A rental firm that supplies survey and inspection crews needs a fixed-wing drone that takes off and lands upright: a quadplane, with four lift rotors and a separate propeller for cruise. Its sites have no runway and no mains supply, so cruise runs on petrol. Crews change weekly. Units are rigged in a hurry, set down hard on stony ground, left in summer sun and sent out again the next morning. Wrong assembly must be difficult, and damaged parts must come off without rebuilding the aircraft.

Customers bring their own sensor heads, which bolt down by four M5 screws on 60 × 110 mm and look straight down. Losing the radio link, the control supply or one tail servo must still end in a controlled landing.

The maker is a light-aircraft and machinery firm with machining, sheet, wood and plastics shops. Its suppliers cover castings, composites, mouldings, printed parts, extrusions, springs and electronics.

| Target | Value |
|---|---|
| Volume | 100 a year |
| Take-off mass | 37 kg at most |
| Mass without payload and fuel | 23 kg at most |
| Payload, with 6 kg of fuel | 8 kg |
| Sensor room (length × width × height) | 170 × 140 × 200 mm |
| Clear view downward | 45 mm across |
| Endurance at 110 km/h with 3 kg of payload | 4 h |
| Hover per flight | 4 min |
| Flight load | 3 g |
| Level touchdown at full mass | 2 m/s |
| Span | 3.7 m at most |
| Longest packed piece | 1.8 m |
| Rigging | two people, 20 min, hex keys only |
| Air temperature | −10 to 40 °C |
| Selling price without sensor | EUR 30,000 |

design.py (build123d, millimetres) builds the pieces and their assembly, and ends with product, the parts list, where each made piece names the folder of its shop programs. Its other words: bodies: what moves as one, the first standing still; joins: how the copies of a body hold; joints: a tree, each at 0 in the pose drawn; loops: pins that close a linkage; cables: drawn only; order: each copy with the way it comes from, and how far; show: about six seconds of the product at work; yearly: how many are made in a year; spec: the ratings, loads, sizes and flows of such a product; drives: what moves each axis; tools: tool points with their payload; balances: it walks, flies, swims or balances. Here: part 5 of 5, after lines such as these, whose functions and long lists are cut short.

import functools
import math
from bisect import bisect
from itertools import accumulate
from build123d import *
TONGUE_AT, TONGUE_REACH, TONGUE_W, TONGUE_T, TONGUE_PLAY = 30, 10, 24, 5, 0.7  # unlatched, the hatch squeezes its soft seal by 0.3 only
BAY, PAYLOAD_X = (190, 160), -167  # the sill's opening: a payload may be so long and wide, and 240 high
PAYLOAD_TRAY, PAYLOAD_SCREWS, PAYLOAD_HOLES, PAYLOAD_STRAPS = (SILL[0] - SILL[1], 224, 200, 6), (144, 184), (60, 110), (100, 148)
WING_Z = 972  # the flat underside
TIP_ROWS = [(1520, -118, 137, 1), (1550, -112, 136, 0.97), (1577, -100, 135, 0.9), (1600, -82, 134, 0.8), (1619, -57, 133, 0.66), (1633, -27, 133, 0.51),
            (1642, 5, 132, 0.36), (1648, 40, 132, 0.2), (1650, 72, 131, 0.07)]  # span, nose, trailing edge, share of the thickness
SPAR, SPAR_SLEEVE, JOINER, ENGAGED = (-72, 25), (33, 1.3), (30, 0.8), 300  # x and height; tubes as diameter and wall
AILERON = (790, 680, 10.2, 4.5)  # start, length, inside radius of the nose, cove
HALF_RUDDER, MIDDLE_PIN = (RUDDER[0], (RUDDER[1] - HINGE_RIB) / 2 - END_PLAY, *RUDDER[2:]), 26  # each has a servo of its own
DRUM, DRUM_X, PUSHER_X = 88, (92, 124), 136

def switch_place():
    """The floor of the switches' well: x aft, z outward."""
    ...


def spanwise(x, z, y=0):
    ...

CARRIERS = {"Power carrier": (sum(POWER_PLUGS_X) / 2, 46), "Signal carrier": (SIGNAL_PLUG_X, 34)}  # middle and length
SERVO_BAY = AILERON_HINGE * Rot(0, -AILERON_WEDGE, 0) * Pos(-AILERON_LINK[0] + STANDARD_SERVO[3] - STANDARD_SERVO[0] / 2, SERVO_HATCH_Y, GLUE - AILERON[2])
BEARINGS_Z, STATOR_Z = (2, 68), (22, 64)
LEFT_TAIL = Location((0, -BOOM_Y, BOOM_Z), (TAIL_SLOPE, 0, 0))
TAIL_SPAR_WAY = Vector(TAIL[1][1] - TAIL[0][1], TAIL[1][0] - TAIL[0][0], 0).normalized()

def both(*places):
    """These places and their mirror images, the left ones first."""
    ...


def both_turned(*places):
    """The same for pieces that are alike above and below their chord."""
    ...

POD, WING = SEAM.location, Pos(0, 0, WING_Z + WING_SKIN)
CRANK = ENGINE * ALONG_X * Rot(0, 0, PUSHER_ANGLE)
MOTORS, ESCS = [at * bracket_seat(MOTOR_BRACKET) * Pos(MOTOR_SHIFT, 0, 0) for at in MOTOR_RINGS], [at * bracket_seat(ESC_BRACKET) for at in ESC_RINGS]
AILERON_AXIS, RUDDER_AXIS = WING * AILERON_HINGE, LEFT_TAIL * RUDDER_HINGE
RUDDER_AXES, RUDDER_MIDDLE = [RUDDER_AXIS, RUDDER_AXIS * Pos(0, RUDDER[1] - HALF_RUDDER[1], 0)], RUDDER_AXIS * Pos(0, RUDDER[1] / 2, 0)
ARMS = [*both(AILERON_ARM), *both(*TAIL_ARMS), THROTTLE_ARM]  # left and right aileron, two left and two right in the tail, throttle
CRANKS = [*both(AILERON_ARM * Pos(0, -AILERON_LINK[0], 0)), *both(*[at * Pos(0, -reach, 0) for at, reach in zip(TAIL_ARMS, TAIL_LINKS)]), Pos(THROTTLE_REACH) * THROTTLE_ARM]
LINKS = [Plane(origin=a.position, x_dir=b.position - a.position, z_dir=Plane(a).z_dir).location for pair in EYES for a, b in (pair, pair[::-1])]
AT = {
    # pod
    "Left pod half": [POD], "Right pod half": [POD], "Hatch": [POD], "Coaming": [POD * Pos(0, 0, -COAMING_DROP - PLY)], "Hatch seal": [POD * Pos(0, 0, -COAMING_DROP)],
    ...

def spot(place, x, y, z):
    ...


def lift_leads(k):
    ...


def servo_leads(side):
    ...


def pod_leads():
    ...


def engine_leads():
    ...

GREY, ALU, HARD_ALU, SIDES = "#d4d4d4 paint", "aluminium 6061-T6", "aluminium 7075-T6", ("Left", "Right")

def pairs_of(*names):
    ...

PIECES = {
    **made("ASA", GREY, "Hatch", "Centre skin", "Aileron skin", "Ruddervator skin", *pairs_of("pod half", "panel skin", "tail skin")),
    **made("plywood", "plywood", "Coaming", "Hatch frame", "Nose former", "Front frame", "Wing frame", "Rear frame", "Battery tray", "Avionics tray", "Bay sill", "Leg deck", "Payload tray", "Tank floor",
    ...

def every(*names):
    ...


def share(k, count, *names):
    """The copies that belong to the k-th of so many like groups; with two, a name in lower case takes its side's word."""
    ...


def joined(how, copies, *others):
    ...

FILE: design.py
def way(place, *local):
    return [round(v, 5) for v in spot(place, *local) - place.position]


def put(copies, direction=None, travel=30, **more):
    return {"put": copies, **({"from": list(direction), "travel": travel} if direction else {}), **more}


def axially(copies, travel=20, sense=1):
    """Each copy along its own z axis."""
    places = [AT[name][int(number) - 1] for name, number in (copy.rsplit("-", 1) for copy in copies)]
    ways = [way(place, 0, 0, sense) for place in places]
    return [put([c for c, w in zip(copies, ways) if w == one], one, travel) for k, one in enumerate(ways) if one not in ways[:k]]


def group(name, *steps):
    return {"group": name, "steps": list(steps)}


UP, DOWN, AFT, FORE = (0, 0, 1), (0, 0, -1), (1, 0, 0), (-1, 0, 0)
ROTOR_NAMES = ("front left rotor", "front right rotor", "rear left rotor", "rear right rotor")
ROTOR_COPIES = ("Clockwise rotor-1", "Anticlockwise rotor-1", "Anticlockwise rotor-2", "Clockwise rotor-2")  # so that their drag adds to their lean in yaw
LINKAGES = ("left aileron", "right aileron", "left lower tail", "left upper tail", "right lower tail", "right upper tail", "throttle")
RUDDERVATORS = [f"{side} {level} ruddervator" for side in ("left", "right") for level in ("lower", "upper")]
MOVED = ("left aileron", "right aileron", *RUDDERVATORS, "throttle")
SERVO_COPIES, ARM_COPIES = every("Aileron servo", "Thin servo"), every("Aileron servo arm", "Thin servo arm")
ROD_COPIES = [*every("Aileron pushrod"), "Lower pushrod-1", "Upper pushrod-1", "Lower pushrod-2", "Upper pushrod-2", "Throttle pushrod-1"]


def linkage_steps(k):
    ends = [[f"Ball link-{n}", f"Link ball-{n}"] for n in (2 * k + 1, 2 * k + 2)]
    rod = group(f"{LINKAGES[k]} link", put([ROD_COPIES[k]]), *[put(end, way(LINKS[2 * k + n], -1, 0, 0), 12) for n, end in enumerate(ends)])
    screws = [f"Arm screw-{k + 1}", f"Horn screw-{k + 1}" if k < 6 else "Arm screw-8"]
    return [rod, put([f"@{LINKAGES[k]} link"], way(ARMS[k], 0, 0, 1), 6), *axially(screws, 14), *axially([f"Horn nut-{k + 1}"] if k < 6 else [], 6)]


def surface_steps(title, name, k, count, axis):
    """A control surface built on its spar."""
    along, ribs = way(axis, 0, 1, 0), share(k, count, f"{name} rib")
    return group(title, put(share(k, count, f"{name} spar")), put(share(k, count, f"{name} block"), way(axis, 1, 0, 0), 20), put(share(k, count, f"{name} skin"), along, 700),
                 put(ribs[:1], [-v for v in along], 20), put(ribs[1:], along, 20), *axially(share(k, count, f"{name} horn"), 20, -1))


def block_steps(k, direction):
    return [put(share(k, 2, "Wing block"), direction), put(share(k, 2, "Block washer"), FORE), put(share(k, 2, "Block screw"), FORE)]


def pod_steps():
    nuts, clips, outward = every("Tee nut"), every("Hose clip"), way(switch_place(), 0, 0, 1)
    inward = [-v for v in outward]
    steps = [group(f"isolator {k + 1}", put(share(k, 4, "Isolator plate", "Isolator rubber"))) for k in range(4)]
    steps += [group("firewall", put(["Firewall-1"]), put([f"@isolator {k + 1}" for k in range(4)], AFT), put(every("Isolator washer", "Grommet"), FORE), put(every("Isolator nut"), FORE),
                    put(["Throttle mount-1"], AFT), put([SERVO_COPIES[6], ARM_COPIES[6]], AFT), put(every("Thin servo screw"), AFT), put(["Ignition-1", "Filler valve-1"], AFT),
                    put(every("Ignition screw"), AFT), put(["Filler nut-1"], FORE), *axially(clips[4:5])),
              group("power board", put(["Power board-1"]), *[put(every(name), UP) for name in ("Fuse terminal", "Lift fuse", "Fuse washer", "Fuse screw")]),
              group("battery tray", put(["Battery tray-1"]), put(every("Main fuse", "Contactor", "Rectifier"), UP), put(every("Unit screw"), UP), put(every("Unit washer"), DOWN), put(every("Unit nut"), DOWN)),
              group("avionics", put(["Avionics tray-1"]), put(every("Board standoff"), UP), put(every("Standoff nut"), DOWN), put(["@power board", "Signal board-1"], UP), put(every("Board screw"), UP),
                    put([*every("Autopilot", "Telemetry radio", "Receiver", "Logic converter", "Avionics fuse"), "Satellite receiver-1"], UP)),
              group("sill", put(["Bay sill-1"]), put([*nuts[:8], "Payload socket-1"], UP), put(["Front nut pad-1"], DOWN)),
              group("leg deck", put(["Leg deck-1"]), put(nuts[8:], UP), put(["Rear nut pad-1"], DOWN)),
              group("rear frame", put(["Rear frame-1"]), *block_steps(1, AFT)),
              group("switches", put(["Switch panel-1"]), put(every("Stop button", "Key switch"), outward), put(every("Stop nut", "Key nut"), inward), put(every("Stop contacts", "Key contacts"), inward))]
    steps += [put(["Wing frame-1"]), put(["Vapour wall-1"], AFT), put(every("Aerial", "Bay grommet"), FORE), put(["Notch seal-1"], UP, 40), put(["@avionics", "@sill"], FORE), put(["Front frame-1"], FORE),
              put(["@battery tray"], FORE), put(["Nose former-1"], FORE), put(["Air-data sensor-1"], FORE), put(["Tank floor-1"], AFT), put(["@rear frame"], AFT),
              put(["@leg deck", "Rear tray-1", "Compass tray-1"], AFT), put(["Satellite receiver-2"], UP), put(["@firewall"], AFT), put(["Coaming-1"], UP)]
    for k, side in enumerate((-1, 1)):
        inside = [put(share(k, 2, "pod pad"), (0, -side, 0)), *([put(["@switches"], inward, 50)] if k else [])]
        steps += [group(f"{SIDES[k]} half".lower(), put(share(k, 2, "pod half")), *inside), put([f"@{SIDES[k]} half".lower()], (0, side, 0), 180)]
    steps += [put(["Hatch seal-1"], way(POD, 0, 0, 1)), put(every("Front belly pad", "Rear belly pad"), DOWN), group("vent", put(["Vent valve-1"]), *axially(clips[5:6])), put(["@vent"], DOWN, 80)]
    for k in (0, 1):
        steps += [group(f"bow {k + 1}", put([f"Leg-{k + 1}"]), *axially(share(k, 2, "Leg foot"), 20, -1)), put([f"@bow {k + 1}"], way(AT["Leg"][k], 0, 0, -1))]
    steps += [group(f"clamp {k + 1}", put(share(k, 4, "Leg clamp")), put(share(k, 4, "Clamp liner"), UP)) for k in range(4)]
    steps += [put(every("Leg sleeve"), DOWN, 70), put([f"@clamp {k + 1}" for k in range(4)], DOWN), put(every("Leg bolt"), DOWN, 85),
              group("stopper", put(["Tank stopper-1"]), put(["Anti-siphon valve-1"], DOWN), *axially([*clips[:3], clips[6]])),
              group("tank", put(["Tank-1"]), put(["@stopper"], UP, 50)), put(["@tank"], UP, 420), put(["Tank strap-1"], in_place="threaded"), *block_steps(0, UP),
              put(every("Engine standoff"), AFT),
              group("engine", put(every("Crankcase", "Carburettor", "Cylinder", "Plug cap", "Silencer", "Crank", "Generator", "Throttle arm")), put(["Air filter-1"], FORE), *axially(clips[3:4], 10)),
              put(["@engine"], AFT, 120),
              put(every("Engine screw"), AFT), *linkage_steps(6), {"put": ["Avionics pack-1"], "path": [[0, 0, 10], [80, 0, 0], [0, 0, 240]]},
              *[{"put": [pack], "path": [[100, 0, 0], [0, 0, 250]]} for pack in every("Lift pack")], put(every("Pack strap", "Avionics strap"), in_place="threaded"),
              group("payload carrier", put(["Belly hatch-1"]), put(["Glass-1"], UP), put(["Payload tray-1"], UP), put(every("Payload strap"), in_place="threaded")),
              put(["@payload carrier"], DOWN, 300), put(every("Payload screw"), DOWN, 40)]
    return steps


def centre_wing_steps():
    """A skin is held sprung open at its trailing edge while it goes on, so that it wipes off no adhesive"""
    steps = [put(["Spar sleeve-1"])]
    for k, side in enumerate((-1, 1)):
        ribs, out = share(k, 2, "Centre rib"), (0, side, 0)
        steps += [*([put(["Middle liner-1"], out, 700)] if k else []), put([*ribs[:-1], *share(k, 2, "Liner rib")], out, 620), put(share(k, 2, "Side liner"), out, 560),
                  put(share(k, 2, "Boom rib", "Outer boom rib"), out, 60), put(ribs[-1:], out), put(share(2 * k, 4, "Round socket"), (0, -side, 0), 14), put(share(k, 2, "Keeper pad"), UP)]
    steps += [put(["Rear sleeve-1"], (0, 1, 0), 1270), put(["Centre skin-1"], (0, 1, 0), 1270), put(every(*[f"Crush sleeve {k}" for k in "ABCD"]), UP, 70),
              put(every(*CARRIERS), DOWN), put(every("Pylon socket", "Signal socket"), DOWN), put(every("Pylon socket screw", "Signal socket screw"), DOWN)]
    return [group("centre wing", *steps), put(["@centre wing"], way(POD, 1, 0, 0), 330),
            put([*every("Long thumb screw")[::2], *every("Short thumb screw")[::2]], UP, 80)]


def lift_unit_steps(k, direction, travel):
    """The leads wait inside the boom while the controller's bracket slides on, and are plugged in before the controller is screwed down."""
    motor, bullets = share(k, 4, "Motor base", "Motor stator", "Motor winding", "Motor bearing", "Motor bell", "Motor magnets", "Motor shaft"), share(k, 4, "Bullet plug")
    return [put(share(k, 4, "Controller bracket"), direction, travel), *axially(share(k, 4, "Controller pinch screw")),
            group(f"controller {k + 1}", put(share(k, 4, "Speed controller")), *axially(bullets[:2])), put([f"@controller {k + 1}"], UP), put(share(k, 4, "Controller screw"), UP, 50), *axially(bullets[2:]),
            group(f"motor {k + 1}", put(share(k, 4, "Motor bracket")), *axially(share(k, 4, "Phase bush")), put(motor, way(MOTORS[k], 0, 0, 1)), *axially(share(k, 4, "Motor screw"), 13)),
            put([f"@motor {k + 1}"], direction, travel), *axially(share(k, 4, "Bracket lock screw", "Motor pinch screw"))]


def boom_steps(k):
    """Its plugs are pushed home by hand, on slack leads, before it is lifted the last way."""
    saddles, name = share(k, 2, "Saddle"), f"{SIDES[k]} boom".lower()
    steps = [put(share(k, 2, "Boom")), put(saddles, FORE, 680), put(share(k, 2, "Boom key"), UP), put(share(k, 2, "Pylon"), UP, 90), put(every("Port bush")[k::2], UP, 10),
             *lift_unit_steps(k, FORE, 150), *lift_unit_steps(k + 2, AFT, 600)]
    return [group(name, *steps, put(share(k, 2, "Boom plug"), FORE), put(share(2 * k + 1, 4, "Round socket"), AFT)), put(share(k, 2, "Pylon plug", "Signal plug"), DOWN), put([f"@{name}"], DOWN, 160),
            put([f"Long thumb screw-{2 * k + 2}", f"Short thumb screw-{2 * k + 2}"], UP, 80)]


def round_plug_steps(n, direction, travel):
    return [put(share(n, 4, "Round plug", "Plug bush"), direction, travel), put(share(n, 4, "Plug screw"), direction, travel)]


def pin_steps(name, k, axis, *travels):
    """The pin at each end of a surface, and the screw behind it."""
    return [put([share(k, 2, part)[end]], way(axis, 0, 2 * end - 1, 0), travel) for end, travel in enumerate(travels) for part in (name, f"{name} screw")]

def panel_steps(k):
    def own(*names):
        return share(k, 2, *names)

    out, axis, name = (0, 2 * k - 1, 0), both_turned(AILERON_AXIS)[k], f"{SIDES[k]} panel".lower()
    inboard = [-v for v in out]
    hatch = group(f"{name} servo", put(own("servo hatch")), put([SERVO_COPIES[k], ARM_COPIES[k]], way(both(WING * SERVO_BAY)[k], 0, 0, 1)), *axially(own("Aileron servo screw"), 12))
    steps = [put(own("Joiner")), put(own("inner hinge rib", "Panel rib A", "Panel rib B"), out, 720), put(own("outer liner"), out, 720), put(own("outer hinge rib"), out),
             put(own("Aileron web"), way(axis, 1, 0, 0)), put(own("Servo frame"), DOWN), put(own("panel skin"), out, 900), put(own("root liner"), inboard, 460), put(own("Latch pad"), inboard, 60),
             put(own("Root rib"), inboard, 320), put(own("Wing pin"), inboard, 260), *round_plug_steps(2 * k, inboard, 30),
             surface_steps(MOVED[k], "Aileron", k, 2, axis), put([f"@{MOVED[k]}"], way(axis, 1, 0, 0), 90), *pin_steps("Aileron pin", k, axis, 180, 70),
             put(own("wing tip"), out), hatch, put([f"@{name} servo"], DOWN, 40), put(own("Servo hatch screw"), DOWN), *linkage_steps(k)]
    return [group(name, *steps), put([f"@{name}"], out, ENGAGED + 20)]


def tail_steps(k):
    def own(*names):
        return share(k, 2, *names)

    frame, axis = both_turned(LEFT_TAIL)[k], both_turned(RUDDER_AXIS)[k]
    up, down, outward = way(frame, *TAIL_SPAR_WAY), way(frame, *-TAIL_SPAR_WAY), way(both(LEFT_TAIL)[k], 0, 0, 1)
    servos, side = (2 + 2 * k, 3 + 2 * k), SIDES[k].lower()
    surfaces = [put(own("Middle hinge")), put(own("Middle pin"), way(axis, 0, 1, 0))]
    for n, sense in zip(servos, (-1, 1)):
        surfaces += [surface_steps(MOVED[n], "Ruddervator", n - 2, 4, axis), put([f"@{MOVED[n]}"], way(axis, 0, sense, 0), 15)]
    steps = [put(own("Tail spar")), put(own("Lower tail rib", "lower servo tray", "upper servo tray", "Upper tail rib"), up, 800), put(own("Tail web"), way(axis, 1, 0, 0)), put(own("tail skin"), up, 840),
             group(f"{side} ruddervators", *surfaces), put([f"@{side} ruddervators"], way(axis, 1, 0, 0), 60), *pin_steps("Ruddervator pin", k, axis, 70, 60)]
    for n in servos:
        steps += [put([SERVO_COPIES[n], ARM_COPIES[n]], outward, 40), *linkage_steps(n)]
    steps += [put(own("lower blister", "upper blister"), outward), put(own("Blister screw"), outward),
              group(f"{side} foot", put(own("tail foot")), *axially(own("Foot insert")), *round_plug_steps(2 * k + 1, FORE, 140),
                    *[step for name in ("Foot nut", "Foot washer", "Foot pinch screw") for step in axially(own(name), 30)]),
              put([f"@{side} foot"], down),
              put(own("apex"), up), *([put(every("Apex insert"), UP)] if k else [])]
    return group(f"{side} tail", *steps)


ORDER = [*pod_steps(), *centre_wing_steps(), *boom_steps(0), *boom_steps(1), *panel_steps(0), *panel_steps(1),
         group("tail", tail_steps(1), put(["@right tail"]), tail_steps(0), put(["@left tail"], UP), put(every("Apex screw"), UP)), put(["@tail"], AFT, 130), put(every("Foot screw"), DOWN),
         *axially(list(ROTOR_COPIES), 30), *axially(every("Hub plate")), *axially(every("Rotor screw"), 30),
         put(["Pusher-1"], AFT, 40), put(["Pusher washer-1"], AFT), put(every("Pusher screw"), AFT, 40),
         group("hatch", put(["Hatch-1"]), put(["Left hatch pad-1"], (0, 1, 0)), put(["Right hatch pad-1"], (0, -1, 0)), group("hatch frame", put(["Hatch frame-1"]), put(["Hatch tongue-1"], way(POD, 1, 0, 0))),
               put(["@hatch frame"], way(POD, 0, 0, -1))),
         {"put": ["@hatch"], "path": [way(POD, TONGUE_REACH + 6, 0, 0), way(POD, 0, 0, 40)]},
         *[put(share(k, 2, f"{name} latch", f"{name} latch lever", f"{name} keeper"), way(AT[f"{name} latch"][k], 0, 0, 1)) for name in ("Hatch", "Wing") for k in (0, 1)],
         *axially(every("Hatch latch screw", "Hatch keeper screw", "Wing latch screw", "Wing keeper screw"))]

POD_HALVES = every(*pairs_of("pod half"))
JOINS = [*joined("glue", every("Nose former", "Front frame", "Wing frame", "Rear frame", "Firewall", "Coaming", "Front nut pad", "Rear nut pad", "Front belly pad", "Rear belly pad"), *POD_HALVES),
         *[[f"{floor}-1", f"{frame}-1", "glue"] for floor, *frames in (
             ("Battery tray", "Nose former", "Front frame"), ("Avionics tray", "Front frame", "Wing frame"), ("Bay sill", "Front frame", "Wing frame", "Front nut pad"),
             ("Tank floor", "Wing frame", "Rear frame"), ("Leg deck", "Rear frame", "Rear nut pad", "Vent valve"), ("Rear tray", "Rear frame", "Firewall"), ("Compass tray", "Rear frame", "Firewall"),
             ("Belly hatch", "Payload tray", "Glass"), ("Right pod half", "Switch panel"), ("Hatch seal", "Coaming"), ("Hatch frame", "Hatch", "Hatch tongue"),
             ("Throttle mount", "Firewall")) for frame in frames],
         *joined("glue", every("Battery tray", "Bay sill"), *POD_HALVES), *joined("glue", every("Tee nut")[:8], "Bay sill-1"), *joined("glue", every("Tee nut")[8:], "Leg deck-1"),
         [*POD_HALVES, "glue"],  # a tape backs this seam inside
         # The light electronic units sit on adhesive foam pads and peel off
         *joined("glue", [*every("Autopilot", "Telemetry radio", "Receiver", "Logic converter", "Avionics fuse"), "Satellite receiver-1"], "Avionics tray-1"),
         ["Rectifier-1", "Battery tray-1", "glue"], ["Satellite receiver-2", "Compass tray-1", "glue"], ["Air-data sensor-1", "Nose former-1", "glue"],
         ["Aerial-1", "Wing frame-1", "glue"], ["Payload socket-1", "Bay sill-1", "glue"],
         *joined("solder", every("Fuse terminal"), "Power board-1"), *joined("glue", every("Vapour wall", "Notch seal"), "Wing frame-1"), *joined("press", every("Bay grommet"), "Wing frame-1"),
         *[[liner, clamp, "glue"] for liner, clamp in zip(every("Clamp liner"), every("Leg clamp"))], ["Anti-siphon valve-1", "Tank stopper-1", "press"],
         # The straps close by hook and loop
         *joined("tie", every("Avionics strap"), "Avionics pack-1", "Battery tray-1"), *joined("tie", every("Payload strap"), "Payload tray-1"),
         *joined("tie", ["Tank strap-1"], "Tank-1", "Tank floor-1"), *joined("tie", every("Pack strap"), *every("Lift pack", "Battery tray")),
         *joined("glue", every("Centre rib", "Boom rib", "Outer boom rib"), "Centre skin-1", "Spar sleeve-1", "Rear sleeve-1"), *joined("glue", every("Liner rib"), "Spar sleeve-1", "Rear sleeve-1"),
         *joined("glue", every("Keeper pad", "Middle liner", "Side liner", *CARRIERS), "Centre skin-1"),
         *[[plug, socket, "press"] for plug, socket in zip(every("Pylon plug", "Signal plug"), every("Pylon socket", "Signal socket"))],
         ["Air filter-1", "Carburettor-1", "press"],
         *[[plug, f"Speed controller-{k + 1}", "press"] for k in range(4) for plug in share(k, 4, "Bullet plug")],
         *[[bush, bracket_, "glue"] for bush, bracket_ in zip(every("Phase bush"), every("Motor bracket"))], ["Tank stopper-1", "Tank-1", "press"], *joined("press", every("Grommet"), "Firewall-1"),
         # The knurled inserts are melted in
         *joined("press", every("Apex insert"), "Right apex-1"), *[[f"Foot insert-{k + 1}", f"{SIDES[k]} tail foot-1", "press"] for k in (0, 1)]]
for name, count in (("Aileron", 2), ("Ruddervator", 4)):
    for k in range(count):
        skin, spar = share(k, count, f"{name} skin", f"{name} spar")
        JOINS += [*joined("glue", share(k, count, f"{name} rib", f"{name} block"), skin, spar), *joined("glue", [spar, f"{name} horn-{k + 1}"], skin)]
for k in (0, 1):
    ribs = share(k, 2, "Centre rib")
    for how, names, others in (("glue", ["pod pad"], ["pod half"]), ("glue", ["Saddle", "Pylon"], ["Boom"]), ("press", ["Boom plug"], ["Boom"]), ("glue", ["Leg foot"], ["Leg"]),
                               ("glue", CARRIERS, ["Boom rib", "Outer boom rib"]), ("clamp", ["tail foot"], ["Boom"]),
                               ("glue", ["Liner rib"], ["Side liner"]), ("glue", ["Keeper pad"], ["Outer boom rib"]), ("glue", ["Panel rib A", "Panel rib B"], ["outer liner", "Joiner"]),
                               ("glue", ["Root rib", "inner hinge rib", "outer hinge rib"], ["panel skin", "Joiner"]), ("glue", ["Root rib", "inner hinge rib"], ["Wing pin"]),
                               ("glue", ["root liner", "outer liner", "Aileron web", "Servo frame", "Latch pad", "wing tip"], ["panel skin"]),
                               ("glue", ["Lower tail rib", "Upper tail rib", "lower servo tray", "upper servo tray", "tail foot", "apex"], ["tail skin", "Tail spar"]),
                               ("glue", ["Tail web"], ["tail skin"]), ("glue", ["Middle hinge"], ["Tail web"]), ("press", ["Middle pin"], ["Middle hinge"])):
        JOINS += joined(how, share(k, 2, *names), *share(k, 2, *others))
    JOINS += [[f"Boom key-{k + 1}", f"Saddle-{2 * k + 2}", "press"], [f"Round socket-{2 * k + 1}", ribs[-1], "glue"], [f"Round socket-{2 * k + 2}", f"Boom-{k + 1}", "glue"],
              *joined("press", every("Port bush")[k::2], f"Boom-{k + 1}"), *joined("glue", share(k, 2, "hatch pad"), "Hatch-1"), *joined("glue", share(k, 2, "Crush sleeve A", "Crush sleeve B"), *ribs[:2]),
              *joined("glue", share(k, 2, "Crush sleeve C", "Crush sleeve D"), *share(k, 2, "Boom rib", "Outer boom rib")),
              *[[pin, rib, "press"] for pin, rib in zip(share(k, 2, "Aileron pin", "Ruddervator pin"), share(k, 2, "inner hinge rib", "outer hinge rib", "Lower tail rib", "Upper tail rib"))],
              *[[f"{name}-{n + 1}", f"Boom-{k + 1}", "clamp"] for name in ("Motor bracket", "Controller bracket") for n in (k, k + 2)]]

BODIES = {"frame": [], "pusher": every("Crank", "Generator", "Pusher", "Pusher washer", "Pusher screw"), "throttle": ["Throttle arm-1", "Link ball-14", "Arm screw-8"]}
JOINTS = []


def hinge(name, on, place, travel=None):
    JOINTS.append({"name": name, "type": "hinge", "on": on, "moves": name, "at": [round(v, 3) for v in place.position], "axis": way(place, 0, 0, 1), **({"range": [-travel, travel]} if travel else {})})


for k, name in enumerate(ROTOR_NAMES):
    BODIES[name] = [*share(k, 4, "Motor bell", "Motor magnets", "Motor shaft", "Hub plate", "Rotor screw"), ROTOR_COPIES[k]]
    hinge(name, "frame", MOTORS[k] * Pos(0, 0, sum(STATOR_Z) / 2))
hinge("pusher", "frame", CRANK * Pos(0, 0, DRUM_X[0]))
hinge("throttle", "frame", CRANKS[6], 37.5)
for name, titles, axes, surface, travel in (("Aileron", MOVED[:2], [AILERON_AXIS], AILERON, 20), ("Ruddervator", RUDDERVATORS, RUDDER_AXES, HALF_RUDDER, 25)):
    for k, (title, place) in enumerate(zip(titles, both(*[axis * spanwise(0, 0, surface[1] / 2) for axis in axes]))):
        BODIES[title] = share(k, len(titles), *[f"{name} {part}" for part in ("skin", "spar", "rib", "block", "horn")])
        hinge(title, "frame", place, travel)
for k, name in enumerate(LINKAGES):
    BODIES[f"{name} arm"] = [ARM_COPIES[k], f"Link ball-{2 * k + 1}", f"Arm screw-{k + 1}"]
    BODIES[f"{name} rod"] = [ROD_COPIES[k], *share(k, 7, "Ball link")]
    BODIES[MOVED[k]] += [f"Link ball-{2 * k + 2}", f"Horn screw-{k + 1}", f"Horn nut-{k + 1}"] if k < 6 else []
    hinge(f"{name} arm", "frame", ARMS[k])
    hinge(f"{name} rod", f"{name} arm", LINKS[2 * k])


def tail_at(left, right):
    return dict(zip(RUDDERVATORS, (left, left, right, right)))


product = {
    "name": "Fixed-wing VTOL quadplane drone",
    "yearly": 100,
    "balances": True,
    "pieces": PIECES,
    "bodies": BODIES,
    "joins": JOINS,
    "joints": JOINTS,
    "loops": [{"between": [f"{name} rod", MOVED[k]], "at": [round(v, 3) for v in LINKS[2 * k + 1].position], "axis": way(LINKS[2 * k + 1], 0, 0, 1)} for k, name in enumerate(LINKAGES)],
    "drives": [*[{"joint": name, "by": [f"Motor stator-{k + 1}", f"Motor magnets-{k + 1}"], "rated": 3.5, "peak": 6, "speed": 30000} for k, name in enumerate(ROTOR_NAMES)],
               {"joint": "pusher", "by": ["Crankcase-1", "Crank-1"], "rated": 7, "peak": 9, "speed": 42000},
               *[{"joint": name, "by": [servo, arm], "rated": rated, "peak": peak, "speed": 400}  # through a parallelogram, one to one
                 for name, servo, arm, (rated, peak) in zip(MOVED, SERVO_COPIES, ARM_COPIES, [(2, 3.2)] * 2 + [(0.7, 1.1)] * 5)]],
    "tools": [{"on": "Payload tray-1", "at": [PAYLOAD_X, 0, PAYLOAD_TRAY[0]], "payload_kg": 8}],
    # Lift rail: two 44.4 V packs side by side, 145 A in hover and 300 A for seconds. Each pack: 16 mm2 leads, 150 A fuse with current sensor, 200 A contactor, 190 A inlet on the power board.
    #   Each lift unit, 36 A in hover and 75 A at peak: 60 A slow fuse, XT90 outlet, 12 AWG pair, XT90 over the boom, bullets in its 80 A speed controller, three phase leads with bullets.
    # Servo rail, 7.4 V, 9.3 A in flight: avionics pack and 15 A fuse; the engine's generator, the 12 A charger and a 20 A fuse; signal board, a self-resetting fuse and three cores for each
    #   of the seven servos, and one for the payload's socket, 2 A. The autopilot reads the rail's and the charger's voltage, and lands on the rotors if the rail sinks.
    #   The wing's leads unplug at the boards, and at each joint of boom, panel and tail; no two signal plugs are alike.
    # Back-up rail, 5.3 V, 3 A: a 2 A tap on each main fuse, ahead of the contactors; two diodes and a 1 A fuse on the power board; the converter. It feeds the autopilot's second input
    #   and the contactors' hold, so hover needs nothing of the servo rail, and either lift pack keeps both alive.
    # Logic rails: 5 V, 2 A from the signal board for the autopilot, which draws 1.1 A with receiver, air-data sensor, both satellite receivers and current sensors.
    #   A further 5 V, 2 A for the radio alone, 1.2 A while it sends. Heading comes from the two satellite receivers and the rear one's compass.
    # Arming and stop: the servo rail closes the contactors through the key and the stop button in series; from then on the back-up rail holds them too, each through a fuse and plug of its own.
    #   Pressing the button or turning the key off breaks the first path and, by a further contact, shorts the hold: no open contact does so alone. The button's third contact breaks the ignition's supply.
    # Ignition: 7.4 V, 1 A, from the servo rail through its fuse and a cut-out that the autopilot must hold on; Hall sensor and two plug leads. No brakes and no encoders.
    # Petrol: clunk, anti-siphon valve, stopper, feed hose, carburettor; a filling hose from the valve in the firewall; a vent hose to the roll-over valve; a barb and a clip at each nipple.
    # Air: nose port and both static ports to the sensor.
    "cables": [*[lead for k in range(4) for lead in lift_leads(k)], *servo_leads(-1), *servo_leads(1), *pod_leads(), *engine_leads()],
    "order": ORDER,
    "show": [{"move": {"left aileron": 20, "right aileron": 20, **tail_at(25, -25), "throttle": -37.5}, "seconds": 0.8},
             {"move": {"left aileron": -20, "right aileron": -20, **tail_at(-25, 25)}, "seconds": 0.8},
             {"move": {**{name: 1080 * sense for name, sense in zip(ROTOR_NAMES, (-1, 1, 1, -1))}, "left aileron": 0, "right aileron": 0, **tail_at(0, 0)},
              "seconds": 1.6, "steady": True},
             {"move": {**{name: 2160 * sense for name, sense in zip(ROTOR_NAMES, (-1, 1, 1, -1))}, "pusher": -1080, "throttle": 37.5}, "seconds": 1.6, "steady": True},
             {"move": {"pusher": -2520, "left aileron": 10, "right aileron": 10, **tail_at(-10, 10)}, "seconds": 1.4, "steady": True}],
    # Take-off mass 37 kg at most: payload and fuel share what the dry aircraft leaves of it
    "spec": {"grams": 23000, "size": [None, 2 * TIP_ROWS[-1][0], None],
             "loads": [{"on": "Payload tray-1", "newtons": 235}, {"on": "Motor base-1", "newtons": 170, "way": way(MOTORS[0], 0, 0, 1)},  # payload at 3 g, a rotor's full thrust
                       {"on": "Crankcase-1", "newtons": 150, "way": list(FORE)},
                       *[{"on": foot, "newtons": 270, "way": list(UP)} for foot in every("Leg foot")[::3]],  # a foot's share of a landing at 2 m/s, 3 g
                       {"on": "Joiner-1", "newtons": 320, "way": list(UP), "at": [SPAR[0], -1080, WING_Z + SPAR[1]]}],  # an outer panel's lift at 3 g
             "hot": {copy: degrees for name, degrees in (("Silencer", 350), ("Cylinder", 180), ("Plug cap", 120), ("Crankcase", 85), ("Crank", 70), ("Generator", 70), ("Carburettor", 45), ("Throttle arm", 45))
                     for copy in every(name)}},
}
